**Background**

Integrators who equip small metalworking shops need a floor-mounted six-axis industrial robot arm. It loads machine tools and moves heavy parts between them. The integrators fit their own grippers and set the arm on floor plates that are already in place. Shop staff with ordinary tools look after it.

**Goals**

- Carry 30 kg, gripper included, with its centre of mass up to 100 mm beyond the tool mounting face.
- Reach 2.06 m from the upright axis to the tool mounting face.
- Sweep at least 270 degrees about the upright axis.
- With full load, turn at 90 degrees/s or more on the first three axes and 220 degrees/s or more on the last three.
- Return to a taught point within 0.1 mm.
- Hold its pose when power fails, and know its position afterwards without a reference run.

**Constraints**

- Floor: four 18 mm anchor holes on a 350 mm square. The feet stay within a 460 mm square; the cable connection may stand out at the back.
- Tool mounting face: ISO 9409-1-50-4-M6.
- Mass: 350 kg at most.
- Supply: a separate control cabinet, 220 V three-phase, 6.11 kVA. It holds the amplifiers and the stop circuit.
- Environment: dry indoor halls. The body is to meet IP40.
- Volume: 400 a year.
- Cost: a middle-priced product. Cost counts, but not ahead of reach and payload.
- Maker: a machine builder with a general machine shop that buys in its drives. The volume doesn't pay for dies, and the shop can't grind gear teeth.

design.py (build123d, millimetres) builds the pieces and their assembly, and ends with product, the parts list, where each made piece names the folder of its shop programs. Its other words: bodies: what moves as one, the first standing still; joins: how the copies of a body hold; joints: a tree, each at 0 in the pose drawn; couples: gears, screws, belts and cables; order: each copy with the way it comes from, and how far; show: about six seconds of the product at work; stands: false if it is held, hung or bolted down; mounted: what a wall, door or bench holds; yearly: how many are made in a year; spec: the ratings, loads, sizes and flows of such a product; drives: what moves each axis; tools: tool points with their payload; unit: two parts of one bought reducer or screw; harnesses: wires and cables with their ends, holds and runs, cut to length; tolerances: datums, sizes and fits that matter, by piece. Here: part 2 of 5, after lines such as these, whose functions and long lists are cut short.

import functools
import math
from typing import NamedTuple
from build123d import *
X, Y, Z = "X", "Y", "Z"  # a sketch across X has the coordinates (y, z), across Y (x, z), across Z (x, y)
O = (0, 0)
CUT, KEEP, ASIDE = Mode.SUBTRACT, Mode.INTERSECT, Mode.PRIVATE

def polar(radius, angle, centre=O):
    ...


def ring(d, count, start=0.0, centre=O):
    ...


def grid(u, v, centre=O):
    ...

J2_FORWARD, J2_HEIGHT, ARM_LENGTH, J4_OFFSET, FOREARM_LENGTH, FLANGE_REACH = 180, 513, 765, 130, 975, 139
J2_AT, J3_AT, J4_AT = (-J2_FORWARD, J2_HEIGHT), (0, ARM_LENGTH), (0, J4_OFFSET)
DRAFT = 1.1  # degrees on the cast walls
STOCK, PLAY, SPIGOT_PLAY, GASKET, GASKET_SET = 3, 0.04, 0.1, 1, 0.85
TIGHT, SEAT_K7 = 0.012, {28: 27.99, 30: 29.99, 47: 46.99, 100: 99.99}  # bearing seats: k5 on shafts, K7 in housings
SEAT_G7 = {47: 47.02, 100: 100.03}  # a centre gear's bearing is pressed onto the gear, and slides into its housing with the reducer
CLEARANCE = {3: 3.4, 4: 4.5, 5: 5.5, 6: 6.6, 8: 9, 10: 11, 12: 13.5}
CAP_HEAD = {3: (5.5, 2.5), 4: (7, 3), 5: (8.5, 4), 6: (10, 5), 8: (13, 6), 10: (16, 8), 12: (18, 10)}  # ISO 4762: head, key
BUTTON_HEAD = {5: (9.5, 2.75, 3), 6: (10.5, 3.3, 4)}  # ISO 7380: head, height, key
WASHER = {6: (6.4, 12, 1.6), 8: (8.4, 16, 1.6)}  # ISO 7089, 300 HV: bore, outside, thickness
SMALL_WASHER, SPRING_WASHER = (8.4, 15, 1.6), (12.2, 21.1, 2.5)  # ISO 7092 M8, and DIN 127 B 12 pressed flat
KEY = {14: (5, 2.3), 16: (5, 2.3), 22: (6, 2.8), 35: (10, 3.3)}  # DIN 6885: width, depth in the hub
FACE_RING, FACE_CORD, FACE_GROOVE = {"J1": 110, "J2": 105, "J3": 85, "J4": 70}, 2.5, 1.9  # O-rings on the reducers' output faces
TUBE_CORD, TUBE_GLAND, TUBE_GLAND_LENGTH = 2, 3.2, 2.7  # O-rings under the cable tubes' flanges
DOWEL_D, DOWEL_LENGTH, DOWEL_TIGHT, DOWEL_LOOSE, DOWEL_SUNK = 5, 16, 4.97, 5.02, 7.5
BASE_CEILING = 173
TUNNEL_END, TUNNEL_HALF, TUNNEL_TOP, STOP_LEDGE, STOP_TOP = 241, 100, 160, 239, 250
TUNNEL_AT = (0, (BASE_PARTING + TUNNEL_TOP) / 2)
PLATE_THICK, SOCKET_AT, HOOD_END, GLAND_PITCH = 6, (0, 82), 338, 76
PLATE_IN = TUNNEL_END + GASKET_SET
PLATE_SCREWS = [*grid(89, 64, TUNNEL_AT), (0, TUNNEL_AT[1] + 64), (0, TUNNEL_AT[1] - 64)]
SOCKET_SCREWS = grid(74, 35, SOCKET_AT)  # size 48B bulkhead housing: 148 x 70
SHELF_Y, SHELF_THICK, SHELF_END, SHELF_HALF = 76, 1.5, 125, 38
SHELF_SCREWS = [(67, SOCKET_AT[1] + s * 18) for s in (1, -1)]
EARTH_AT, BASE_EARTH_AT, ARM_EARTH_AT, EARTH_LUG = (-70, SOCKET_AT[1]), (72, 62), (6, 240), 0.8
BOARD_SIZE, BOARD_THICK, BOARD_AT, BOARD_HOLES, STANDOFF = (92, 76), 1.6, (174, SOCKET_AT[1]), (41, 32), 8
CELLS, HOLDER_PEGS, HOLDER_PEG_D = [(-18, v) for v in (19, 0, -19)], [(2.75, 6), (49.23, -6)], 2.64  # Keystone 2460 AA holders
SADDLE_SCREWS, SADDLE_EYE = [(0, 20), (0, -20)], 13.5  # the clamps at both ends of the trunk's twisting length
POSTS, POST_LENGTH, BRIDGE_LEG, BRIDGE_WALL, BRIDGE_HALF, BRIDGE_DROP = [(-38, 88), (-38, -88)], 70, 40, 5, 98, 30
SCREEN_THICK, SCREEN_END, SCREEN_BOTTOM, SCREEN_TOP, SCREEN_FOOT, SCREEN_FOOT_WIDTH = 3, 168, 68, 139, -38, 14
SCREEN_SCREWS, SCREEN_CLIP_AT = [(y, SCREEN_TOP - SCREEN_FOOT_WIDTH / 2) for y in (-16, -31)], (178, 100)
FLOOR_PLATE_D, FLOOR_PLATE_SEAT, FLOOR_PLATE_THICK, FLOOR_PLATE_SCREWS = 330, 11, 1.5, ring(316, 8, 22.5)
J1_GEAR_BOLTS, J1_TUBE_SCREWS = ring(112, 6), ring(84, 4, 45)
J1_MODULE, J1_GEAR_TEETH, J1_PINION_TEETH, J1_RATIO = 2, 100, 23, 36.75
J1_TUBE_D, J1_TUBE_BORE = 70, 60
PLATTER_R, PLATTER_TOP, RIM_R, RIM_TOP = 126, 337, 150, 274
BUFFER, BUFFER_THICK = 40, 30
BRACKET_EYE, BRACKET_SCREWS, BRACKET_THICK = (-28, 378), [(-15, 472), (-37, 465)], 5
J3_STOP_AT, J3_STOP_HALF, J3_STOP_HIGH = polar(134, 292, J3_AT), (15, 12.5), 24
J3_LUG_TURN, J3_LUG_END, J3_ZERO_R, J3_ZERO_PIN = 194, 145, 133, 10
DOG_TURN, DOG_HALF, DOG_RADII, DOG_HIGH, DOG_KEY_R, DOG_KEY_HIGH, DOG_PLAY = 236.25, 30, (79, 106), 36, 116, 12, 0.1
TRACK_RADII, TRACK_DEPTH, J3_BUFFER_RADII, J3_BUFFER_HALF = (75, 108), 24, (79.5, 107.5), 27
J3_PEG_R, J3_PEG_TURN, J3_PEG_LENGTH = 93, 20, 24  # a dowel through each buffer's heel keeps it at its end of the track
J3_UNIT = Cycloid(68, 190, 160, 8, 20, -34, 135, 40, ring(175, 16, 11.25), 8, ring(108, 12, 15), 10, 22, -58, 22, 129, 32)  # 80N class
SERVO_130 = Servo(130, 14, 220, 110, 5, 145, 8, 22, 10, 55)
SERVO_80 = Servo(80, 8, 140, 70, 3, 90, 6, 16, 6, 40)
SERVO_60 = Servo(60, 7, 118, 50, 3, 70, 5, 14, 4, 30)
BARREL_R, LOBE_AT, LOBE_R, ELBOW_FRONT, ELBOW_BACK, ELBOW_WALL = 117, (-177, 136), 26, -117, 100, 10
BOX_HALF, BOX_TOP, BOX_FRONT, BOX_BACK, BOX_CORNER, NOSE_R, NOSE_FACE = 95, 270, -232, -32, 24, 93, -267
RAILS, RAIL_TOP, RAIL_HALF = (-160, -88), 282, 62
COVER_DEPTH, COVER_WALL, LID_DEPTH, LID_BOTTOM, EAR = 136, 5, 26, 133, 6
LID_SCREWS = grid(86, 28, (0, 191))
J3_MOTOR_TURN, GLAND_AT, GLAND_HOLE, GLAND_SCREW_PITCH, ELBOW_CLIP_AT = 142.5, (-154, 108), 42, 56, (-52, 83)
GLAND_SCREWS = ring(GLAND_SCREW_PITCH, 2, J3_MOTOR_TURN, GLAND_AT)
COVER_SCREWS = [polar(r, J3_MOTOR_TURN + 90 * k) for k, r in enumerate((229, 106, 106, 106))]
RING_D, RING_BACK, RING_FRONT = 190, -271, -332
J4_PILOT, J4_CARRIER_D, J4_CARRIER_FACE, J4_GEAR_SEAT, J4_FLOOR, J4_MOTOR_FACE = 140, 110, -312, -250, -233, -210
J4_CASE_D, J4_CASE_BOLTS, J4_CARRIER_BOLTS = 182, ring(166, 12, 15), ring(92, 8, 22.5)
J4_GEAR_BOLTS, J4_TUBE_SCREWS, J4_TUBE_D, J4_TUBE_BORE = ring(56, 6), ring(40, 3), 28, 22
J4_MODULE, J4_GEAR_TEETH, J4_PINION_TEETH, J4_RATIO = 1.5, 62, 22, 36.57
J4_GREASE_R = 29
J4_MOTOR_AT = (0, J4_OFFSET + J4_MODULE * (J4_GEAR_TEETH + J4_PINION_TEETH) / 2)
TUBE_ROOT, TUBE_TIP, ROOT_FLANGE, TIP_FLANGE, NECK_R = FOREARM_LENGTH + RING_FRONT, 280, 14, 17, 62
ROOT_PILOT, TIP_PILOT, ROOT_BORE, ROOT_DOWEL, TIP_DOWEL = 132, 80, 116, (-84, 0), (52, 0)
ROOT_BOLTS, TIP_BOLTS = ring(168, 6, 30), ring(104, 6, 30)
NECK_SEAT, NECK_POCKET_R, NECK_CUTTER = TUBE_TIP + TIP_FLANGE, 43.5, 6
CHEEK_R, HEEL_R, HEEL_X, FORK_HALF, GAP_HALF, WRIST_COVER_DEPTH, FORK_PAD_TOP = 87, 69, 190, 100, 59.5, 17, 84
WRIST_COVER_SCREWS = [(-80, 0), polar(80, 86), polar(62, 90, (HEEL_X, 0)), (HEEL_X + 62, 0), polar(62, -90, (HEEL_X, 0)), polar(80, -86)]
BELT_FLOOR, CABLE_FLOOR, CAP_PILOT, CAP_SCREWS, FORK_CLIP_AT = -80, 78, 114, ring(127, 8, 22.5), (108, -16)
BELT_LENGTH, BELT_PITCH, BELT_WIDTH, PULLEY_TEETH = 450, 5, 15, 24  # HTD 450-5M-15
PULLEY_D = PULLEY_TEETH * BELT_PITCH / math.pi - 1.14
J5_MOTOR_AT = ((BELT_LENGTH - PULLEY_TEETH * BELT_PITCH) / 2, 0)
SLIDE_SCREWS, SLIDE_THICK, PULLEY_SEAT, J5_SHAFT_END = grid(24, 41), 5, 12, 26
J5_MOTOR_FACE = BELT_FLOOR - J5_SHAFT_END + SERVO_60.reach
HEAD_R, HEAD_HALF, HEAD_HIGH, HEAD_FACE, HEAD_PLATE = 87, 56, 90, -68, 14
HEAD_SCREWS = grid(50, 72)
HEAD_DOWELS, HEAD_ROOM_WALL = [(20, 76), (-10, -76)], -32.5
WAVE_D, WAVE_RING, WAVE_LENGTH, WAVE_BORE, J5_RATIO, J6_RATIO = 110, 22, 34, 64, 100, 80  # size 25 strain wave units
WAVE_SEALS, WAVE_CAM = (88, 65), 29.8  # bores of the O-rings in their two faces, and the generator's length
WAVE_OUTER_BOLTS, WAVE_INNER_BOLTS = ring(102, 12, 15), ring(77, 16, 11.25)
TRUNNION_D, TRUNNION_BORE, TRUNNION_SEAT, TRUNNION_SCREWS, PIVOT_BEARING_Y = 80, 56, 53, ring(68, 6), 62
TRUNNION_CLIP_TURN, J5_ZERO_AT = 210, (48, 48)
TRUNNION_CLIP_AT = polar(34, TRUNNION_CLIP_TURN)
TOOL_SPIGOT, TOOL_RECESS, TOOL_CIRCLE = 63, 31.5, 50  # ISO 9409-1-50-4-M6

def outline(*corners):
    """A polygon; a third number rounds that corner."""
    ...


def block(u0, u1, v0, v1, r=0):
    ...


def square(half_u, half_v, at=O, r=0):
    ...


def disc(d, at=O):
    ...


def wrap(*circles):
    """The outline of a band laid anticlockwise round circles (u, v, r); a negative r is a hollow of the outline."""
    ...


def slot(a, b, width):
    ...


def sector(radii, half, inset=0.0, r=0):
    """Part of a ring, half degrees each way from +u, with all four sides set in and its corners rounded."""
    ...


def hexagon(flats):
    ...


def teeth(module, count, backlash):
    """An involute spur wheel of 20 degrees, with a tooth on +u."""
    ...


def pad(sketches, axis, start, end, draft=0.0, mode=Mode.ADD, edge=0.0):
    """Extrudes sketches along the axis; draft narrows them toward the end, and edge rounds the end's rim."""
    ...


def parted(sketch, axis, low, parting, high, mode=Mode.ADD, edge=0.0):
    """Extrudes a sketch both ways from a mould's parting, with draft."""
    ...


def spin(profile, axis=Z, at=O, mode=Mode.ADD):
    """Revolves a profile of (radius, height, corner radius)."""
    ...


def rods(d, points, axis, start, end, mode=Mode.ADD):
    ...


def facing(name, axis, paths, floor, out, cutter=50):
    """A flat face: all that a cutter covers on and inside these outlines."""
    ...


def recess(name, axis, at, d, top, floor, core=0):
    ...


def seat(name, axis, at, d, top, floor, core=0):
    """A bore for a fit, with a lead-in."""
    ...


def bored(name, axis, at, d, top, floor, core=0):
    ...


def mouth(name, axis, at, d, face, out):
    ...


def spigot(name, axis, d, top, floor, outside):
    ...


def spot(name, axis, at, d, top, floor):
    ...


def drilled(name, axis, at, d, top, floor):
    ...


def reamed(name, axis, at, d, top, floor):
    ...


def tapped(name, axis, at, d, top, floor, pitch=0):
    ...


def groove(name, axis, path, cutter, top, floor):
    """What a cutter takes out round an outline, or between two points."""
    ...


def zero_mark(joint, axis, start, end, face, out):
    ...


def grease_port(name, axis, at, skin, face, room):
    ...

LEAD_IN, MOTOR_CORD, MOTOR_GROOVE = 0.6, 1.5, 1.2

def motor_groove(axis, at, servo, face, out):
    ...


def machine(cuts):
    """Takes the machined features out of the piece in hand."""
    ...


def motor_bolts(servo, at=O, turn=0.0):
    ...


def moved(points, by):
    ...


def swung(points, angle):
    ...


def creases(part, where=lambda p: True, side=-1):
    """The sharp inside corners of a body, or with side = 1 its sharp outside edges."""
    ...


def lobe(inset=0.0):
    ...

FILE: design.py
def cover_grooves(grow=0.0):
    """The screw grooves of the J3 cover; at the lobe's tip the whole end is set back and rounded."""
    grooves = [wrap((*p, 12 + grow), (1.3 * p[0], 1.3 * p[1], 20 + grow)) for p in COVER_SCREWS if math.hypot(*p) < BARREL_R]
    front, side = 214 - grow, 21 - grow / 2
    tip = outline((front, -side, 24 - grow), (front - 36, -side - 30), (front - 36, -70), (280, -70), (280, 70), (front - 36, 70), (front - 36, side + 30), (front, side, 24 - grow))
    return [*grooves, Rot(0, 0, J3_MOTOR_TURN) * tip]


def box_section(inset=0.0):
    half = BOX_HALF - inset
    return outline((-half, J4_OFFSET - half, half), (half, J4_OFFSET - half, half), (half, BOX_TOP - inset - 0.5, BOX_CORNER - inset), (0, BOX_TOP - inset + 1.4), (-half, BOX_TOP - inset - 0.5, BOX_CORNER - inset))


def lid_outline(inset=0.0):
    half, low, high = BOX_HALF - inset, LID_BOTTOM + inset, BOX_TOP - inset
    return outline((-half, low, max(9 - inset, 4)), (half, low, max(9 - inset, 4)), (half, high, BOX_CORNER - inset), (-half, high, BOX_CORNER - inset))


LID_OPENING = block(-76, 76, 138.5, 259, 14)


@functools.cache
def elbow_skin():
    with BuildPart() as part:
        pad(box_section(), X, BOX_FRONT - 5, 0)
        parted(block(BOX_FRONT - 1, BOX_BACK + 4.5, 0, 300), Y, -120, 0, 120, KEEP)
        for x in RAILS:
            parted(block(x - 9, x + 9, BOX_TOP - 8, RAIL_TOP + STOCK), Y, -RAIL_HALF, 0, RAIL_HALF)
        fillet([e for e in part.edges() if abs(abs(e.center().Y) - RAIL_HALF) < 0.1 and abs((e % 0.5).Z) > 0.9], 5)
        split(bisect_by=Plane.XZ)
        fillet(creases(part), 4)  # rails on the roof
        mirror(about=Plane.XZ)
        parted(lobe(-2.2), Y, ELBOW_FRONT - STOCK, 0, ELBOW_BACK)
        fillet(creases(part, lambda p: p.Z < BOX_TOP - 20), 2)
        spin([(0, NOSE_FACE - 6), (NOSE_R, NOSE_FACE - 2), (NOSE_R, BOX_FRONT + 5), (0, BOX_FRONT + 5)], X, J4_AT)
        pad(block(NOSE_FACE - 1, BOX_FRONT + 5, J4_OFFSET - 12, J4_OFFSET + 12), Y, -80, -BOX_HALF + 0.5, 3)  # J4 zero pad
        pad(Rot(0, 0, J3_LUG_TURN) * block(105, J3_LUG_END, -14, 14, 5), Y, 0, ELBOW_BACK - 2, DRAFT)  # J3 stop lug
    return part.part


def elbow_opening():
    return (lobe(ELBOW_WALL - 1) - cover_grooves(2)).face()


@functools.cache
def elbow_rooms():
    with BuildPart() as motors:
        pad(box_section(ELBOW_WALL - 1), X, J4_MOTOR_FACE + 2, BOX_BACK - 16)
        pad(disc(216), Y, -STOCK, ELBOW_BACK, mode=CUT)
        pad(LID_OPENING, X, BOX_BACK - 20, BOX_BACK + 6)
        pad(elbow_opening(), Y, ELBOW_FRONT - 6, -STOCK)
    with BuildPart() as grease:
        pilot, rim = J3_UNIT.pilot / 2 - STOCK, J3_UNIT.outside / 2 - 1
        spin([(0, -8), (52, -8), (52, 28), (pilot, 28, 4), (pilot, J3_UNIT.seat + STOCK), (rim, J3_UNIT.seat + STOCK, 3), (rim, ELBOW_BACK + 4), (0, ELBOW_BACK + 4)], Y)
    return motors.part, grease.part


ELBOW_PORTS = [(X, (54, 0), 120, 113, 74), (Z, (0, 54), -120, -113, -74), (Z, (-221, 0), BOX_TOP + 3, BOX_TOP + 0.5, 208), (Z, (-248, 0), J4_OFFSET - 95, J4_OFFSET - 89, J4_OFFSET - 52)]
DOG_SEAT = J3_UNIT.seat + J3_UNIT.flange
ELBOW_CUTS = [
    recess("J3 case recess", Y, O, J3_UNIT.outside + 4, ELBOW_BACK + 1, J3_UNIT.seat + 7, J3_UNIT.outside - 4),
    recess("J3 case face", Y, O, J3_UNIT.outside + 4, J3_UNIT.seat + 7, J3_UNIT.seat, J3_UNIT.pilot - 8),
    seat("J3 pilot", Y, O, J3_UNIT.pilot, J3_UNIT.seat, 46, J3_UNIT.pilot - 8),
    bored("J3 motor pilot", Y, O, SERVO_130.pilot, 29, -STOCK - 1, 102),
    tapped("J3 case bolts", Y, J3_UNIT.case_bolts, 8, J3_UNIT.seat, J3_UNIT.seat - 17.5),
    recess("conduit flange seat", Y, GLAND_AT, 72, ELBOW_BACK + 1, ELBOW_BACK - 2),
    tapped("conduit flange screws", Y, GLAND_SCREWS, 5, ELBOW_BACK - 2, ELBOW_BACK - 11.5),
    groove("J3 stop dog notch", Y, Rot(0, 0, DOG_TURN) * sector((84, 123), DOG_HALF, 10 - DOG_PLAY), 20, ELBOW_BACK + 1, DOG_SEAT - 0.5),
    facing("J3 cover face", Y, [lobe(14)], ELBOW_FRONT, -1),
    facing("J3 motor face", Y, [Rot(0, 0, J3_MOTOR_TURN) * square(45, 45)], 0, -1),
    motor_groove(Y, O, SERVO_130, 0, -1),
    mouth("J3 motor pilot", Y, O, SERVO_130.pilot, MOTOR_GROOVE, -1),
    tapped("J3 motor screws", Y, motor_bolts(SERVO_130, O, J3_MOTOR_TURN), 8, 0, 18.5),
    tapped("J3 cover screws", Y, COVER_SCREWS, 6, ELBOW_FRONT, ELBOW_FRONT + 15),
    spot("cable clip seat", Y, [(ELBOW_CLIP_AT[0], ELBOW_CLIP_AT[1] + 8)], 38, -STOCK - 1, 0),
    tapped("cable clip", Y, [ELBOW_CLIP_AT], 6, 0, 12),
    zero_mark("J4", Y, (NOSE_FACE - 3, J4_OFFSET), (NOSE_FACE + 12, J4_OFFSET), 0.5 - BOX_HALF, -1),
    facing("J4 case face", X, [disc(146, J4_AT), disc(47, J4_AT)], NOSE_FACE, -1),
    seat("J4 pilot", X, J4_AT, J4_PILOT, NOSE_FACE, NOSE_FACE + 9),
    recess("J4 gear room", X, J4_AT, 110, NOSE_FACE + 9, J4_FLOOR),
    seat("centre gear bearing seat", X, J4_AT, SEAT_G7[47], J4_FLOOR, J4_FLOOR + 7),
    seat("lip seal seat", X, J4_AT, 40, J4_FLOOR + 7, J4_FLOOR + 15),
    bored("cable tube way", X, J4_AT, 32, J4_FLOOR + 15, J4_MOTOR_FACE + 4),
    tapped("J4 case bolts", X, moved(J4_CASE_BOLTS, J4_AT), 8, NOSE_FACE, NOSE_FACE + 17.5),
    facing("lid face", X, [lid_outline(8), lid_outline(18)], BOX_BACK, 1, 20),
    spot("J4 motor face", X, [*grid(20, 20, J4_MOTOR_AT), *ring(40, 4, 0, J4_MOTOR_AT)], 50, J4_MOTOR_FACE + 4, J4_MOTOR_FACE),
    bored("J4 motor pilot", X, J4_MOTOR_AT, SERVO_80.pilot, J4_MOTOR_FACE, J4_MOTOR_FACE - 4),
    motor_groove(X, J4_MOTOR_AT, SERVO_80, J4_MOTOR_FACE, 1),
    spot("pinion room", X, [J4_MOTOR_AT], 40, J4_MOTOR_FACE - 4, NOSE_FACE + 7),
    tapped("J4 motor screws", X, motor_bolts(SERVO_80, J4_MOTOR_AT), 6, J4_MOTOR_FACE, J4_MOTOR_FACE - 14),
    tapped("lid screws", X, LID_SCREWS, 5, BOX_BACK, BOX_BACK - 11),
    facing("rails", Z, [block(RAILS[0], RAILS[1], -RAIL_HALF, RAIL_HALF)], RAIL_TOP, 1),
    tapped("rail threads", Z, [(x, s * 52) for x in RAILS for s in (1, -1)], 6, RAIL_TOP, RAIL_TOP - 10),
    *(c for port in ELBOW_PORTS for c in grease_port("grease port", *port)),
]
ELBOW_JIG_CUTS = [drilled("plug way", Y, [GLAND_AT], GLAND_HOLE, ELBOW_BACK - 2, 66),
                  reamed("J3 zero pin hole", Y, [polar(J3_ZERO_R, J3_LUG_TURN)], J3_ZERO_PIN, ELBOW_BACK - 2, 60)]
J3_LUG_HOLE = [drilled("fixture hole in the stop lug", Y, [polar(J3_ZERO_R, J3_LUG_TURN)], *sizes) for sizes in ((14, 0, 60), (8, ELBOW_BACK - 2, 58))]


def make_elbow_housing():
    with BuildPart() as part:
        add(elbow_skin())
        for room in elbow_rooms():
            add(room, mode=CUT)
        machine([*ELBOW_CUTS, *J3_LUG_HOLE, *ELBOW_JIG_CUTS])
    return part.part


# ---------------------------------------------------------------- covers: each lies on z = 0
def shell(shape, notches, depth, edge, soften, wall=COVER_WALL, ear=EAR):
    """Skin and room of a cast cover with its screws in notches of the rim."""
    with BuildPart() as skin:
        pad(shape(0), Z, -2, depth, DRAFT, edge=edge)
        pad(notches(0), Z, depth + 1, ear + 1.5, DRAFT, CUT)
        fillet(creases(skin, lambda p: p.Z > ear + 2, 1), soften)
    with BuildPart() as room:
        pad(shape(wall), Z, -2, depth - wall, DRAFT, edge=edge - wall)
        pad(notches(wall), Z, depth + 1, -3, DRAFT, CUT)
    return skin.part, room.part


def cover(skin, room, cuts):
    with BuildPart() as part:
        add(skin)
        add(room, mode=CUT)
        machine(cuts)
    return part.part


def cover_cuts(path, screws, size, ear=EAR):
    return [facing("joint face", Z, [path], 0, -1), drilled("screw holes", Z, screws, CLEARANCE[size], 0, ear + 2), spot("screw seats", Z, screws, CAP_HEAD[size][0] + 2, ear + 3, ear)]


J3_COVER_CUTS = cover_cuts(lobe(18), COVER_SCREWS, 6)


def j3_cover_casting():
    return shell(lobe, lambda grow: cover_grooves(grow + 1), COVER_DEPTH, 13, 4)


def make_j3_cover():
    return cover(*j3_cover_casting(), J3_COVER_CUTS)


J4_LID_CUTS = cover_cuts(lid_outline(8), LID_SCREWS, 5)


def j4_lid_casting():
    return shell(lid_outline, lambda grow: [wrap((*p, 9 + grow), (1.3 * p[0], p[1], 13 + grow)) for p in LID_SCREWS], LID_DEPTH, 7, 2)


def make_j4_lid():
    return cover(*j4_lid_casting(), J4_LID_CUTS)


def cheek(inset=0.0):
    return wrap((0, 0, CHEEK_R - inset), (HEEL_X, 0, HEEL_R - inset))


def cheek_notches(grow=0.0):
    outward = lambda p: math.degrees(math.atan2(p[1], p[0] - HEEL_X * (p[0] > HEEL_X / 2)))
    return [wrap((*p, 5.5 + grow), (*polar(16, outward(p), p), 11 + grow)) for p in WRIST_COVER_SCREWS]


WRIST_COVER_CUTS = cover_cuts(cheek(6), WRIST_COVER_SCREWS, 4, 4)


def wrist_cover_casting():
    return shell(cheek, cheek_notches, WRIST_COVER_DEPTH, 7, 1.5, 3.5, 4)


def make_wrist_cover():
    return cover(*wrist_cover_casting(), WRIST_COVER_CUTS)


# ---------------------------------------------------------------- forearm tube
@functools.cache
def tube_skin():
    flange = TUBE_ROOT - ROOT_FLANGE
    with BuildPart() as part:
        spin([(0, TUBE_TIP - 8), (NECK_R - 18, TUBE_TIP - 6), (NECK_R, TUBE_TIP - 2), (NECK_R, 314, 30), (43, 356, 40), (47, 524, 90), (86, flange - 2, 5), (RING_D / 2, flange, 2),
              (RING_D / 2, TUBE_ROOT + 2), (ROOT_PILOT / 2 + 4, TUBE_ROOT + 6), (0, TUBE_ROOT + 8)], X)
    return part.part


NECK_TURNS = range(0, 360, 360 // len(TIP_BOLTS))
NECK_SEAT_CUT = groove("neck bolt seat", Z, [(NECK_SEAT + NECK_CUTTER / 2, s * WASHER[8][1] / 2) for s in (1, -1)], NECK_CUTTER, NECK_R + 1, NECK_POCKET_R)


def tube_pockets():
    return [pad(Rot(0, 0, turn) * wrap((0, NECK_POCKET_R + 10, 10), (0, 73, 12)), X, NECK_SEAT + 2, 362, mode=ASIDE) for turn in NECK_TURNS]


def tube_room():
    return spin([(0, TUBE_TIP - 10), (32, TUBE_TIP - 10), (34, 356), (39, 526, 90), (68, 608, 8), (ROOT_BORE / 2, 622, 5), (ROOT_BORE / 2, TUBE_ROOT + 10), (0, TUBE_ROOT + 10)], X, mode=ASIDE)


TUBE_CUTS = [
    facing("root end", X, [disc(ROOT_PILOT), disc(170)], TUBE_ROOT + 3.5, 1),
    spigot("root spigot", X, ROOT_PILOT, TUBE_ROOT + 3.5, TUBE_ROOT, RING_D + 4),
    drilled("root bolts", X, ROOT_BOLTS, CLEARANCE[8], TUBE_ROOT, TUBE_ROOT - ROOT_FLANGE - 1),
    reamed("root dowel", X, [ROOT_DOWEL], DOWEL_LOOSE, TUBE_ROOT, TUBE_ROOT - 9),
    facing("tip end", X, [disc(TIP_PILOT + 10)], TUBE_TIP - 3.5, -1),
    spigot("tip spigot", X, TIP_PILOT, TUBE_TIP - 3.5, TUBE_TIP, 2 * NECK_R + 4),
    drilled("tip bolts", X, TIP_BOLTS, CLEARANCE[8], TUBE_TIP, NECK_SEAT + 3),
    reamed("tip dowel", X, [TIP_DOWEL], DOWEL_LOOSE, TUBE_TIP, TUBE_TIP + 9),
    spot("root bolt seats", X, ROOT_BOLTS, SMALL_WASHER[1] + 1, TUBE_ROOT - 45, TUBE_ROOT - ROOT_FLANGE),
]


def make_forearm_tube():
    with BuildPart() as part:
        add(tube_skin())
        add([tube_room(), *tube_pockets()], mode=CUT)
        machine(TUBE_CUTS)
        with Locations(*(Rot(turn, 0, 0) for turn in NECK_TURNS)):
            machine([NECK_SEAT_CUT])
    return part.part


# ---------------------------------------------------------------- wrist fork
@functools.cache
def fork_skin():
    with BuildPart() as part:
        parted(cheek(-1.9), Y, -FORK_HALF - 2, 0, FORK_HALF + 2)
        for x, wide, high in ((205, 97, 67), (240, 76, 64), (262, 64.5, 62.6)):
            with BuildSketch(Plane.YZ.offset(x)):
                Ellipse(wide, high)
        with BuildSketch(Plane.YZ.offset(276)):
            Ellipse(NECK_R - 0.5, NECK_R - 0.6)
        loft()
        fillet(creases(part), 20)
        spin([(0, 225), (NECK_R, 225), (NECK_R, TUBE_TIP + 2), (0, TUBE_TIP + 6)], X)
        pad(outline((176, -34, 3), (216, -34, 3), (216, -25, 3), (202, -15, 12), (202, 15, 12), (216, 25, 3), (216, 34, 3), (176, 34, 3)), Z, 60, FORK_PAD_TOP + 2)
        fillet(creases(part, lambda p: p.Z > 60 and p.X < 217), 3)
    return part.part


def fork_gap():
    return pad(outline((-110, -110), (152, -110), (152, -72, 10), (121, -42, 25), (121, 42, 25), (152, 72, 10), (152, 110), (-110, 110)), Y, -GAP_HALF, GAP_HALF, mode=ASIDE)


def fork_opening():
    return (cheek(7) - cheek_notches(1.5)).face()


@functools.cache
def fork_room():
    with BuildPart() as part:
        pad(outline((128, -38, 15), (152, -59, 15), (205, -57, 25), (246, -28, 15), (246, 28, 15), (205, 57, 25), (152, 59, 15), (128, 38, 15)), Y, CABLE_FLOOR + 5, -59, edge=5)
        pad(block(130, 222, -33, 33, 6), Y, -52, BELT_FLOOR - 5)
        rods(64, [O], X, 230, TUBE_TIP + 8)
        pad(fork_opening(), Y, BELT_FLOOR - 2, -FORK_HALF - 4)
        pad(fork_opening(), Y, CABLE_FLOOR + 2, FORK_HALF + 4)
        rods(CAP_PILOT - 6, [O], Y, BELT_FLOOR - 5, -50)
        rods(88, [O], Y, 50, CABLE_FLOOR + 5)
    return part.part


FORK_CUTS = [
    facing("belt side face", Y, [cheek(6)], -FORK_HALF, -1),
    recess("bearing cap face", Y, O, 143, BELT_FLOOR - 4, BELT_FLOOR, CAP_PILOT - 8),
    facing("motor plate face", Y, [square(22, 24, J5_MOTOR_AT), square(35, 41, J5_MOTOR_AT)], J5_MOTOR_FACE, -1, 20),
    seat("bearing cap pilot", Y, O, CAP_PILOT, BELT_FLOOR, -GAP_HALF + 1, CAP_PILOT - 8),
    tapped("bearing cap screws", Y, CAP_SCREWS, 5, BELT_FLOOR, BELT_FLOOR + 14),
    tapped("motor plate screws", Y, moved(SLIDE_SCREWS, J5_MOTOR_AT), 5, J5_MOTOR_FACE, J5_MOTOR_FACE + 10.5),
    tapped("belt cover screws", Y, WRIST_COVER_SCREWS, 4, -FORK_HALF, -FORK_HALF + 9),
    facing("cable side face", Y, [cheek(6)], FORK_HALF, 1),
    recess("bearing face", Y, O, 110, CABLE_FLOOR + 3, CABLE_FLOOR, 86),
    seat("pivot bearing seat", Y, O, SEAT_K7[100], CABLE_FLOOR, PIVOT_BEARING_Y, 86),
    recess("bearing shoulder", Y, O, 94, PIVOT_BEARING_Y, GAP_HALF - 1, 86),
    spot("cable clip seat", Y, [(FORK_CLIP_AT[0], FORK_CLIP_AT[1] - 8)], 38, CABLE_FLOOR + 3, CABLE_FLOOR),
    tapped("cable clip", Y, [FORK_CLIP_AT], 6, CABLE_FLOOR, CABLE_FLOOR - 12),
    tapped("cable cover screws", Y, WRIST_COVER_SCREWS, 4, FORK_HALF, FORK_HALF - 9),
    tapped("J5 zero pin plug", Y, [J5_ZERO_AT], 8, CABLE_FLOOR + 2, CABLE_FLOOR - 7.5, 1),
    reamed("J5 zero pin hole", Y, [J5_ZERO_AT], 6, CABLE_FLOOR + 2, GAP_HALF - 1),
    facing("neck face", X, [disc(92)], TUBE_TIP, 1),
    seat("neck pilot", X, O, TIP_PILOT, TUBE_TIP, TUBE_TIP - 4, 62),
    tapped("neck bolts", X, TIP_BOLTS, 8, TUBE_TIP, TUBE_TIP - 20.5),
    reamed("neck dowel", X, [TIP_DOWEL], DOWEL_TIGHT, TUBE_TIP, TUBE_TIP - 8),
    facing("top pad", Z, [square(5, 30, (196, 0))], FORK_PAD_TOP, 1),
    tapped("top pad threads", Z, [(HEEL_X, 24), (HEEL_X, -24)], 5, FORK_PAD_TOP, FORK_PAD_TOP - 10),
]


def make_wrist_fork():
    with BuildPart() as part:
        add(fork_skin())
        add(fork_gap(), mode=CUT)
        add(fork_room(), mode=CUT)
        machine(FORK_CUTS)
    return part.part


# ---------------------------------------------------------------- tilting head
def head_outline(inset, front, corner=1):
    high = HEAD_HIGH - inset - corner
    return wrap((0, 0, HEAD_R - inset), (front + corner, high, corner), (front + corner, -high, corner))

@functools.cache
def head_skin():
    with BuildPart() as part:
        parted(head_outline(-1, HEAD_FACE - 16, 11), Y, -HEAD_HALF, 0, HEAD_HALF, edge=8)
        parted(block(HEAD_FACE - 4, 100, -100, 100), Y, -60, 0, 60, KEEP)
    return part.part


@functools.cache
def head_room():
    with BuildPart() as part:
        pad(head_outline(7, HEAD_FACE + 20, 8), Y, HEAD_ROOM_WALL, 42)
        fillet([e for e in part.edges() if abs((e % 0.5).Y) < 0.1], 5)
        pad(block(-32, 36, -60, 60, 4), X, HEAD_FACE - 6, HEAD_FACE + 28)
        rods(TRUNNION_BORE - 4, [O], Y, 35, HEAD_HALF + 3)
    return part.part


WAVE_SEAT = BELT_FLOOR + WAVE_LENGTH
HEAD_CUTS = [
    seat("J5 reducer seat", Y, O, WAVE_D, -HEAD_HALF, WAVE_SEAT),
    recess("wave generator relief", Y, O, 70, WAVE_SEAT, WAVE_SEAT + 2),
    bored("J5 tail bearing seat", Y, O, SEAT_K7[28], WAVE_SEAT + 2, -31),
    tapped("J5 reducer screws", Y, WAVE_OUTER_BOLTS, 4, WAVE_SEAT, WAVE_SEAT + 9.2),
    seat("trunnion seat", Y, O, TRUNNION_D, HEAD_HALF, TRUNNION_SEAT, 50),
    recess("cable way", Y, O, TRUNNION_BORE, TRUNNION_SEAT, 40, 50),
    tapped("trunnion screws", Y, TRUNNION_SCREWS, 4, TRUNNION_SEAT, 40),
    reamed("J5 zero pin hole", Y, [J5_ZERO_AT], 6, HEAD_HALF, HEAD_HALF - 8),
    facing("front face", X, [square(42, 74)], HEAD_FACE, -1),
    tapped("front plate screws", X, HEAD_SCREWS, 6, HEAD_FACE, HEAD_FACE + 16.5),
    reamed("front plate dowels", X, HEAD_DOWELS, DOWEL_TIGHT, HEAD_FACE, HEAD_FACE + 8),
]


def make_tilting_head():
    with BuildPart() as part:
        add(head_skin())
        add(head_room(), mode=CUT)
        machine(HEAD_CUTS)
    return part.part


# ---------------------------------------------------------------- turned pieces: the axis is z
class Turned(NamedTuple):
    """A round piece from the height start: its outside and its bore as steps (diameter, height reached)."""
    start: float
    outside: tuple
    bore: tuple = ()
    edge: float = 0.5
    nose: float = 0  # a 20 degree cone at the far end, so much a side, leads it into a lip seal or a seat
    grooves: tuple = ()  # square, inside or outside: (diameter at the mouth, diameter at the floor, from, to)


def contour(shape, inside=False):
    """The steps as (radius, height), with a chamfer on every edge."""
    steps, s, z, points = (shape.bore if inside else shape.outside), (-1 if inside else 1), shape.start, []
    air = 1000 if inside else 0
    for before, (d, end), after in zip([air, *(d for d, _ in steps)], steps, [*(d for d, _ in steps[1:]), air]):
        low, high = (min(shape.edge, s * (d - other) / 4) * (d > 0) for other in (before, after))
        points += [(d / 2, z + 1)] if 0 < low < 0.1 else [(d / 2 - s * low, z), (d / 2, z + low)] if low > 0 else [(d / 2, z)]
        points += [(d / 2, end - 2 * high)] if 0 < high < 0.27 else [(d / 2, end - high), (d / 2 - s * high, end)] if high > 0 else [(d / 2, end)]
        z = end
    if shape.nose and not inside:
        points[-2:] = [(d / 2, z - shape.nose / math.tan(math.radians(20))), (d / 2 - shape.nose, z)]
    return points or [(0, shape.start), (0, shape.outside[-1][1])]


def lathe(shape, mode=Mode.ADD):
    return spin(contour(shape) + contour(shape, True)[::-1], mode=mode)


def turned(shape, cuts=()):
    with BuildPart() as part:
        lathe(shape)
        for mouth, floor, start, end in shape.grooves:
            spin([(mouth / 2, start), (floor / 2, start), (floor / 2, end), (mouth / 2, end)], mode=CUT)
        machine(cuts)
    return part.part


def sunk_screws(points, size, top, face, bottom):
    return [drilled("screw holes", Z, points, CLEARANCE[size], top, bottom - 1), spot("counterbores", Z, points, CAP_HEAD[size][0] + 1, top, face)]


# Each end of the J1 tube has a bored seat for a cable guide, and behind it a groove that the guide's bead snaps into.
GUIDE_BORE, GUIDE_LENGTH, GUIDE_SEAT_D, GUIDE_SEAT, GUIDE_BEAD, GUIDE_FLOAT = 54, 30, 61, 24, 0.3, 0.2
J1_TUBE_FOOT, J1_TUBE_FLANGE, J1_TUBE_TOP = -17, -5, PLATTER_TOP - BASE_CEILING  # the collar below the flange carries the cable boot
GUIDE_GROOVES = tuple((J1_TUBE_BORE, GUIDE_SEAT_D + 1, end + s * GUIDE_SEAT, end + s * (GUIDE_LENGTH + 1)) for end, s in ((J1_TUBE_FOOT, 1), (J1_TUBE_TOP, -1)))
J1_TUBE = Turned(J1_TUBE_FOOT, ((J1_TUBE_D, J1_TUBE_FLANGE), (98, 0), (J1_TUBE_D - PLAY, J1_TUBE_TOP)),
                 ((GUIDE_SEAT_D, J1_TUBE_FOOT + GUIDE_LENGTH), (J1_TUBE_BORE, J1_TUBE_TOP - GUIDE_LENGTH), (GUIDE_SEAT_D, J1_TUBE_TOP)), 1.2, 2, GUIDE_GROOVES)
J1_TUBE_CUTS = [drilled("screw holes", Z, J1_TUBE_SCREWS, CLEARANCE[5], J1_TUBE_FLANGE, 1)]
J4_TUBE = Turned(-4, ((49, 0), (J4_TUBE_D - PLAY, 120)), ((J4_TUBE_BORE, 120),), 0.8, 1.4)
J4_TUBE_CUTS = [drilled("screw holes", Z, J4_TUBE_SCREWS, CLEARANCE[4], -4, 1)]


def make_j1_cable_tube():
    return turned(J1_TUBE, J1_TUBE_CUTS)


GUIDE_BEAD_D = GUIDE_SEAT_D + 2 * GUIDE_BEAD
GUIDE_NECK = (GUIDE_BEAD_D, GUIDE_SEAT_D - SPIGOT_PLAY, 0, GUIDE_SEAT + GUIDE_FLOAT)
J1_GUIDE = Turned(-4, ((J1_TUBE_D - 3, 0), (GUIDE_BEAD_D, GUIDE_LENGTH)), ((GUIDE_BORE, GUIDE_LENGTH),), 1.2, 1, (GUIDE_NECK,))


def make_j1_cable_guide():
    """A slippery bush in each end of the cable tube keeps the trunk off the steel."""
    return turned(J1_GUIDE)


def make_j4_cable_tube():
    return turned(J4_TUBE, J4_TUBE_CUTS)


class Gear(NamedTuple):
    blank: Turned
    module: float
    count: int
    face: tuple
    cuts: tuple = ()
    key: int = 0


BACKLASH = 0.1  # on each wheel: the teeth aren't ground, and grow in hardening
J1_GEAR = Gear(Turned(0, ((J1_MODULE * (J1_GEAR_TEETH + 2), 18), (86, 20), (80 + TIGHT, 30)), ((90, 5), (73, 30))), J1_MODULE, J1_GEAR_TEETH, (0, 18),
               [*sunk_screws(J1_GEAR_BOLTS, 6, 18, 11, 0), drilled("grease holes", Z, ring(160, 4, 45), 8, 18, -1)])
J4_GEAR = Gear(Turned(0, ((J4_MODULE * (J4_GEAR_TEETH + 2), 13), (39, 17), (35 + TIGHT, 24)), ((40, 4), (29, 24))), J4_MODULE, J4_GEAR_TEETH, (0, 13), sunk_screws(J4_GEAR_BOLTS, 4, 13, 8.5, 0))
J1_PINION = Gear(Turned(0, ((38, 54), (J1_MODULE * (J1_PINION_TEETH + 2), 76)), ((22, 76),)), J1_MODULE, J1_PINION_TEETH, (54, 76), key=22)
J4_PINION = Gear(Turned(0, ((28, 20), (J4_MODULE * (J4_PINION_TEETH + 2), 35)), ((16, 35),)), J4_MODULE, J4_PINION_TEETH, (20, 35), key=16)


def gear(g):
    with BuildPart() as part:
        lathe(g.blank)
        pad(disc(g.module * (g.count + 4)) - teeth(g.module, g.count, BACKLASH), Z, *g.face, mode=CUT)
        machine(g.cuts)
        if g.key:
            keyway(g.key, 0, g.face[1])
    return part.part


def keyway(d, start, end):
    pad(block(0, d / 2 + KEY[d][1], -KEY[d][0] / 2, KEY[d][0] / 2), Z, start, end, mode=CUT)


def make_j1_centre_gear():
    return gear(J1_GEAR)


def make_j4_centre_gear():
    return gear(J4_GEAR)


def make_j1_pinion():
    return gear(J1_PINION)


def make_j4_pinion():
    return gear(J4_PINION)


RING_LENGTH, RING_SEAT = RING_BACK - RING_FRONT, RING_BACK - J4_CARRIER_FACE
RING_WEB = RING_LENGTH - 4
J4_RING = Turned(0, ((RING_D, RING_LENGTH),), (
    (J4_CASE_D + 2, 26), (J4_PILOT + 4, RING_SEAT - 3), (J4_CARRIER_D, RING_SEAT), (FACE_RING["J4"] + 2 * FACE_CORD + 0.2, RING_SEAT + FACE_GROOVE),
    (J4_TUBE_D, RING_WEB - TUBE_GLAND_LENGTH), (J4_TUBE_D + TUBE_GLAND, RING_WEB), (ROOT_PILOT, RING_LENGTH)))
RING_PORT_Z = 50
RING_PORTS = [(X, (0, RING_PORT_Z), -RING_D / 2 - 1, 3 - RING_D / 2, 18 - RING_D / 2)]
J4_RING_CUTS = [
    drilled("carrier bolts", Z, J4_CARRIER_BOLTS, CLEARANCE[8], RING_WEB, RING_SEAT - 1),
    drilled("grease way", Z, [(-J4_GREASE_R, 0)], 7, RING_SEAT + FACE_GROOVE, RING_PORT_Z),
    tapped("forearm bolts", Z, ROOT_BOLTS, 8, RING_LENGTH, RING_LENGTH - 18.5),
    tapped("cable tube screws", Z, J4_TUBE_SCREWS, 4, RING_WEB, RING_WEB - 9.5),
    reamed("forearm dowel", Z, [(-ROOT_DOWEL[0], 0)], DOWEL_TIGHT, RING_LENGTH, RING_LENGTH - 8),
    *grease_port("grease port", *RING_PORTS[0]),
    drilled("grease way", X, [(0, RING_PORT_Z)], 7, RING_PORTS[0][4], -J4_GREASE_R),
]
RING_MARK = (RING_D / 2 - 0.6, 8)  # floor and length of the J4 zero mark


def make_j4_ring():
    with BuildPart() as part:
        lathe(J4_RING)
        machine(J4_RING_CUTS)
        pad(slot((0, -3), (0, RING_MARK[1]), 2.5), X, RING_MARK[0], RING_D, mode=CUT)
    return part.part


# The J5 input shaft is located by a flanged 6903 in the cap, beside the pulley; its tail runs in a 16001 in the head, 47 mm further in.
# A lip seal on its collar and a sealing cap behind its tail shut the reducer's grease room.
INPUT_BEARING, INPUT_BEARING_FLANGE, INPUT_SEAL, TAIL_SIZES, END_CAP = (17, 30, 7), (32.5, 1.5), (20, 30, 4), (12, 28, 7), (28, 4)
CAP_FLANGE, CAP_BEARING, TAIL_BEARING, RETAINER_D, RETAINER_THICK, RETAINER_SCREWS = 7, PULLEY_SEAT - INPUT_BEARING[2], -42, 65, 1.5, ring(54, 3)
J5_CAP = Turned(-3, ((CAP_PILOT - PLAY, 0), (139, CAP_FLANGE), (RETAINER_D, PULLEY_SEAT)),
                ((88, 0), (SEAT_K7[30], PULLEY_SEAT - INPUT_BEARING_FLANGE[1]), (INPUT_BEARING_FLANGE[0] + 0.5, PULLEY_SEAT)), 0.3)
J5_CAP_CUTS = [
    drilled("fork screws", Z, CAP_SCREWS, CLEARANCE[5], CAP_FLANGE, -1),
    drilled("reducer screws", Z, WAVE_INNER_BOLTS, CLEARANCE[4], CAP_FLANGE, -1),
    tapped("bearing retainer screws", Z, RETAINER_SCREWS, 4, PULLEY_SEAT, PULLEY_SEAT - 7.8),
]


def make_j5_bearing_cap():
    return turned(J5_CAP, J5_CAP_CUTS)


J5_SHAFT = Turned(TAIL_BEARING + 1, ((12 + TIGHT / 2, 0.5 - WAVE_LENGTH), (13.98, WAVE_CAM - WAVE_LENGTH), (INPUT_SEAL[0], CAP_BEARING), (17 + TIGHT / 2, PULLEY_SEAT - 0.5), (13.98, J5_SHAFT_END)))
J5_SHAFT_CUTS = [tapped("pulley screw", Z, [O], 5, J5_SHAFT_END, J5_SHAFT_END - 11), tapped("tail screw", Z, [O], 5, J5_SHAFT.start, J5_SHAFT.start + 11)]
J5_KEYS, KEY_LENGTH, KEY_FLOOR = (-11, 19), 10, 4


def make_j5_input_shaft():
    with BuildPart() as part:
        lathe(J5_SHAFT)
        machine(J5_SHAFT_CUTS)
        pad([Pos(0, z) * key_outline(5, KEY_LENGTH) for z in J5_KEYS], X, KEY_FLOOR, 8, mode=CUT)
    return part.part


def key_outline(width, length):
    return slot((0, (width - length) / 2), (0, (length - width) / 2), width)


# Each pulley's outer rim is a steel cup, seated in a recess of the pulley: its floor is the shaft's end washer, and the screw's head lies sunk in it.
PULLEY_HUB, PULLEY_NECK, PULLEY_RECESS, PULLEY_RIM_D, BELT_PLAY = 28, 2.5, 22, 44, 0.5
RIM_THICK, RIM_SEAT, RIM_FLOOR, RIM_POCKET, RIM_GAP = 1, 15, 3, 11, 0.25
PULLEY_RIM = PULLEY_NECK + RIM_THICK
PULLEY_LENGTH = PULLEY_RIM + BELT_WIDTH + 2 * BELT_PLAY
RIM_LENGTH = PULLEY_LENGTH + RIM_GAP + RIM_THICK - RIM_SEAT
PULLEY = Turned(0, ((21, PULLEY_NECK), (PULLEY_RIM_D, PULLEY_RIM), (PULLEY_D, PULLEY_LENGTH)), ((14, RIM_SEAT), (PULLEY_RECESS, PULLEY_LENGTH)), 0.3)
MOTOR_PULLEY = PULLEY._replace(start=BELT_FLOOR - PULLEY_SEAT - J5_MOTOR_FACE + SERVO_60.shoulder, outside=((PULLEY_HUB, PULLEY_NECK), *PULLEY.outside[1:]))
RIM_CUP = Turned(0, ((PULLEY_RECESS - SPIGOT_PLAY, RIM_LENGTH - RIM_THICK), (PULLEY_RIM_D, RIM_LENGTH)), edge=0.4)
RIM_CUP_CUTS = [drilled("screw hole", Z, [O], CLEARANCE[5], 0, RIM_LENGTH + 1), spot("counterbore", Z, [O], RIM_POCKET, RIM_LENGTH, RIM_FLOOR)]
GROOVE_DEPTH, GROOVE_R, TIP_R, TIP_TURN = 2.2, 1.6, 0.48, 6.7  # HTD 5M: a round root, flared flanks and rounded tips


def belt_groove():
    tips = [(*polar(PULLEY_D / 2 - TIP_R + 0.03, s * TIP_TURN), -TIP_R) for s in (-1, 1)]
    mouth = [(*polar(PULLEY_D / 2 + GROOVE_R + 0.1, s * (TIP_TURN + 1)), GROOVE_R) for s in (-1, 1)]
    return wrap((PULLEY_D / 2 - GROOVE_DEPTH + GROOVE_R, 0, GROOVE_R), tips[0], *mouth, tips[1])


def pulley(blank):
    with BuildPart() as part:
        lathe(blank)
        with PolarLocations(0, PULLEY_TEETH):
            pad(belt_groove(), Z, PULLEY_RIM, PULLEY_LENGTH, mode=CUT)
        keyway(14, blank.start, RIM_SEAT)
    return part.part


def make_pulley():
    return pulley(PULLEY)


def make_motor_pulley():
    return pulley(MOTOR_PULLEY)


def make_pulley_rim():
    return turned(RIM_CUP, RIM_CUP_CUTS)


# The reducer locates the head. The trunnion slides into the pivot bearing, its collar clear of the ring, and is bonded where it comes to lie.
TRUNNION_LENGTH, TRUNNION_FLOAT = 26, 1.5
TRUNNION = Turned(0, ((TRUNNION_D - PLAY, PIVOT_BEARING_Y + 10 + TRUNNION_FLOAT - TRUNNION_SEAT), (85, TRUNNION_LENGTH)), ((TRUNNION_BORE, TRUNNION_LENGTH),), 0.6)
TRUNNION_CUTS = [*sunk_screws(TRUNNION_SCREWS, 4, TRUNNION_LENGTH, 8, 0), tapped("cable clip", Z, [TRUNNION_CLIP_AT], 6, TRUNNION_LENGTH, TRUNNION_LENGTH - 12)]


def make_trunnion():
    return turned(TRUNNION, TRUNNION_CUTS)


J6_SEAT = HEAD_FACE - HEAD_PLATE + 2
TOOL_FACE = FLANGE_REACH + J6_SEAT - WAVE_LENGTH
TOOL_FLANGE = Turned(-3, ((WAVE_BORE - PLAY, 0), (88, CAP_FLANGE), (TOOL_SPIGOT - 0.02, TOOL_FACE)), ((0, TOOL_FACE - 6), (TOOL_RECESS, TOOL_FACE)))
TOOL_FLANGE_CUTS = [
    tapped("tool screws", Z, ring(TOOL_CIRCLE, 4, 45), 6, TOOL_FACE, TOOL_FACE - 12),
    reamed("tool dowel", Z, [polar(TOOL_CIRCLE / 2, -90)], 6, TOOL_FACE, TOOL_FACE - 8),
    drilled("reducer screws", Z, WAVE_INNER_BOLTS, CLEARANCE[4], CAP_FLANGE, -1),
    zero_mark("J6", Z, (0, -38), (0, -46), CAP_FLANGE, 1),
]


def make_tool_flange():
    return turned(TOOL_FLANGE, TOOL_FLANGE_CUTS)


# ---------------------------------------------------------------- plates, gaskets and buffers
HEAD_PLATE_CUTS = [
    seat("J6 reducer seat", X, O, WAVE_D, -HEAD_PLATE, J6_SEAT - HEAD_FACE),
    seat("J6 motor pilot", X, O, SERVO_60.pilot, J6_SEAT - HEAD_FACE, 0.5),
    tapped("J6 reducer screws", X, WAVE_OUTER_BOLTS, 4, J6_SEAT - HEAD_FACE, 1.5),
    tapped("J6 motor screws", X, motor_bolts(SERVO_60), 5, J6_SEAT - HEAD_FACE, 1.7),
    drilled("head screws", X, HEAD_SCREWS, CLEARANCE[6], -HEAD_PLATE, 1),
    reamed("dowels", X, HEAD_DOWELS, DOWEL_LOOSE, -HEAD_PLATE, 1),
    zero_mark("J6", X, (0, 53), (0, 70), -HEAD_PLATE, -1),
    motor_groove(X, O, SERVO_60, 0, 1),
]


def head_plate_outline():
    return square(HEAD_HALF + 0.8, HEAD_HIGH, O, 10)


def make_head_plate():
    with BuildPart() as part:
        pad(head_plate_outline(), X, 0, -HEAD_PLATE)
        machine(HEAD_PLATE_CUTS)
    return part.part


def flat(sketch, thickness, cuts=()):
    with BuildPart() as part:
        extrude(sketch.face(), thickness, dir=(0, 0, 1))
        machine(cuts)
    return part.part


def holes(points, size):
    return [disc(CLEARANCE[size], p) for p in points]


def tunnel_face():
    return square(TUNNEL_HALF - 1, 73.5, TUNNEL_AT, 8) - holes(PLATE_SCREWS, 6)


def connector_plate_blank():
    return tunnel_face() - square(60, 41, SOCKET_AT, 4)  # cut-out for size 48B: 120 x 82


CONNECTOR_PLATE_CUTS = [tapped("housing screws", Z, SOCKET_SCREWS, 6, PLATE_THICK, -2.5), tapped("bracket and earth screws", Z, [*SHELF_SCREWS, *SCREEN_SCREWS, EARTH_AT], 4, PLATE_THICK, -2)]


def make_connector_plate():
    return flat(connector_plate_blank(), PLATE_THICK, CONNECTOR_PLATE_CUTS)


def motor_plate_blank():
    return square(38, 49, O, 10) - disc(SERVO_60.pilot + 0.4) - [slot((u - 2.5, v), (u + 2.5, v), CLEARANCE[5]) for u, v in SLIDE_SCREWS]


MOTOR_PLATE_CUTS = [tapped("motor screws", Z, motor_bolts(SERVO_60), 5, SLIDE_THICK, -2)]


def make_j5_motor_plate():
    return flat(motor_plate_blank(), SLIDE_THICK, MOTOR_PLATE_CUTS)


def make_floor_plate():
    return flat(disc(FLOOR_PLATE_D) - holes(FLOOR_PLATE_SCREWS, 5), FLOOR_PLATE_THICK)


BRIDGE_CUTS = [drilled("post screws", Z, moved(POSTS, (SADDLE_EYE, 0)), CLEARANCE[6], 0, -BRIDGE_WALL - 1),
               tapped("trunk clamp", X, [(v, -BRIDGE_DROP) for _, v in SADDLE_SCREWS], 6, 0, -BRIDGE_WALL - 2.5)]


def make_cable_bridge():
    """A steel angle across the base holds the trunk's foot on the J1 axis."""
    leg, wall = -BRIDGE_LEG, -BRIDGE_WALL
    with BuildPart() as part:
        pad(outline(O, (leg, 0), (leg, wall), (wall, wall), (wall, leg), (0, leg)), Y, -BRIDGE_HALF, BRIDGE_HALF)
        machine(BRIDGE_CUTS)
    return part.part


BRACKET_CUTS = [tapped("conduit flange screws", Z, ring(GLAND_SCREW_PITCH, 2, 90, BRACKET_EYE), 5, BRACKET_THICK, -2)]


def conduit_bracket_blank():
    """It hangs from the rear J2 stop's post, and carries the gland at the turret end of the J2 conduit."""
    eye, ear = (*BRACKET_EYE, 27), (*BRACKET_CUTS[0].at[1], 9)
    return wrap(*((*p, 9) for p in BRACKET_SCREWS), eye, ear, eye) - disc(38, BRACKET_EYE) - holes(BRACKET_SCREWS, 6)


def make_conduit_bracket():
    return flat(conduit_bracket_blank(), BRACKET_THICK, BRACKET_CUTS)


SCREEN_CUTS = [tapped("screen clamp", Y, [SCREEN_CLIP_AT], 4, SCREEN_THICK / 2, -SCREEN_THICK / 2 - 2)]


def screen_wall():
    return outline((SCREEN_END, SCREEN_BOTTOM, 4), (PLATE_IN - 18, SCREEN_BOTTOM, 4), (PLATE_IN - 18, SCREEN_TOP), (SCREEN_END, SCREEN_TOP, 4))


def make_screen_plate():
    """An earthed wall between the power and signal inserts, which carries the clamp for the encoder cables' screens."""
    t = SCREEN_THICK
    with BuildPart() as part:
        pad(screen_wall(), Y, -t / 2, t / 2)
        foot = outline((PLATE_IN - 20, t / 2), (PLATE_IN, t / 2, 2 * t), (PLATE_IN, SCREEN_FOOT), (PLATE_IN - t, SCREEN_FOOT), (PLATE_IN - t, -t / 2, t), (PLATE_IN - 20, -t / 2))
        pad(foot, Z, SCREEN_TOP - SCREEN_FOOT_WIDTH, SCREEN_TOP)
        rods(CLEARANCE[4], SCREEN_SCREWS, X, PLATE_IN - t, PLATE_IN, CUT)
        machine(SCREEN_CUTS)
    return part.part


def make_bearing_retainer():
    return flat(disc(RETAINER_D) - disc(INPUT_BEARING[1] - 3) - holes(RETAINER_SCREWS, 4), RETAINER_THICK)


SHELF_FOOT, SHELF_FOOT_HALF, SHELF_RELIEF, STANDOFF_D = 61, 28, 8, 4.2


def shelf_notches():
    """They clear the tips of the connector's screws."""
    return [square(20, 10, (20 - SHELF_RELIEF, s * (SHELF_FOOT_HALF + 10)), 2) for s in (1, -1)]


def make_battery_bracket():
    t = SHELF_THICK
    with BuildPart() as part:
        angle = outline((0, SHELF_FOOT), (0, SHELF_Y, 2 * t), (SHELF_END - PLATE_IN, SHELF_Y), (SHELF_END - PLATE_IN, SHELF_Y - t), (-t, SHELF_Y - t, t), (-t, SHELF_FOOT))
        pad(angle, Z, -SHELF_HALF, SHELF_HALF)
        pad(shelf_notches(), Y, SHELF_FOOT, SHELF_Y, mode=CUT)
        rods(CLEARANCE[4], moved(SHELF_SCREWS, (0, -SOCKET_AT[1])), X, -t, 0, CUT)
        rods(STANDOFF_D, grid(*BOARD_HOLES, (BOARD_AT[0] - PLATE_IN, 0)), Y, SHELF_Y - t, SHELF_Y, CUT)
    return part.part


def make_battery_board():
    pegs = [disc(HOLDER_PEG_D, p) for cell in CELLS for p in moved(HOLDER_PEGS, cell)]
    return flat(square(BOARD_SIZE[0] / 2, BOARD_SIZE[1] / 2) - [disc(3.2, p) for p in grid(*BOARD_HOLES)] - pegs, BOARD_THICK)


def make_connector_gasket():
    return flat(tunnel_face() - square(80, 55, TUNNEL_AT, 12), GASKET)


def make_j3_gasket():
    return flat(lobe(0.3) - elbow_opening() - holes(COVER_SCREWS, 6), GASKET)


def make_lid_gasket():
    return flat(lid_outline(0.5) - LID_OPENING - holes(LID_SCREWS, 5), GASKET)


def make_wrist_gasket():
    return flat(cheek(0.3) - fork_opening() - holes(WRIST_COVER_SCREWS, 4), GASKET)


# A J1 or J2 buffer has 23 mm of stroke above its screw; the rated torque presses it with 7.5 MPa at most. It is changed after a crash at speed.
BUFFER_CORNER, BUFFER_WEB, BUFFER_HOLE, SLEEVE_D, SLEEVE_LENGTH = 3, 4, 7.7, 8, 3.5
BUFFER_CUTS = [drilled("sleeve hole", Z, [O], BUFFER_HOLE, BUFFER_WEB, -1), spot("counterbore", Z, [O], 12, BUFFER_THICK, BUFFER_WEB)]


def make_stop_buffer():
    return flat(square(BUFFER / 2, BUFFER / 2, O, BUFFER_CORNER), BUFFER_THICK, BUFFER_CUTS)


J3_STOP_CUTS = sunk_screws([O], 10, J3_STOP_HIGH, 13.5, 0)


def make_j3_stop_block():
    return flat(square(*J3_STOP_HALF), J3_STOP_HIGH, J3_STOP_CUTS)


DOG_BOLT_NUMBERS = (9, 10, 11)
DOG_BOLTS = swung([J3_UNIT.case_bolts[k] for k in DOG_BOLT_NUMBERS], -DOG_TURN)
DOG_CUTS = sunk_screws(DOG_BOLTS, 8, DOG_HIGH, 25, 0)


def dog_outlines():
    """The key, and the tooth that stands on it."""
    return [sector((DOG_RADII[0], outer), DOG_HALF, r=3) for outer in (DOG_KEY_R, DOG_RADII[1])]


def make_j3_stop_dog():
    with BuildPart() as part:
        for sketch, high in zip(dog_outlines(), (DOG_KEY_HIGH, DOG_HIGH)):
            pad(sketch, Z, 0, high)
        machine(DOG_CUTS)
    return part.part


J3_BUFFER_CUTS = [drilled("dowel hole", Z, [polar(J3_PEG_R, J3_PEG_TURN)], DOWEL_D - 0.2, TRACK_DEPTH, -1)]


def j3_buffer_outline():
    """Its heel is rounded like the track's end."""
    face = sector(J3_BUFFER_RADII, J3_BUFFER_HALF)
    return face.fillet_2d(10, [v for v in face.vertices() if v.Y > 0])


def make_j3_buffer():
    return flat(j3_buffer_outline(), TRACK_DEPTH, J3_BUFFER_CUTS)


# ---------------------------------------------------------------- bought parts
# Motors, reducers and bearings are drawn as their parts that turn on each other, without windings, teeth and balls
@functools.cache
def cap_screw(size, length):
    head, key = CAP_HEAD[size]
    with BuildPart() as part:
        spin([(0, -length), (size / 2 - 0.4, -length), (size / 2, 0.4 - length), (size / 2, 0), (head / 2, 0), (head / 2, 0.9 * size), (head / 2 - 0.1 * size, size), (0, size)])
        pad(hexagon(key), Z, 0.45 * size, size, mode=CUT)
    return part.part


@functools.cache
def button_screw(size, length):
    head, high, key = BUTTON_HEAD[size]
    with BuildPart() as part:
        spin([(0, -length), (size / 2 - 0.6, -length), (size / 2, 0.6 - length), (size / 2, 0), (head / 2, 0), (head / 2, 0.42 * high, 0.5 * high), (0.24 * head, high), (0, high)])
        pad(hexagon(key), Z, 0.35 * high, high, mode=CUT)
    return part.part
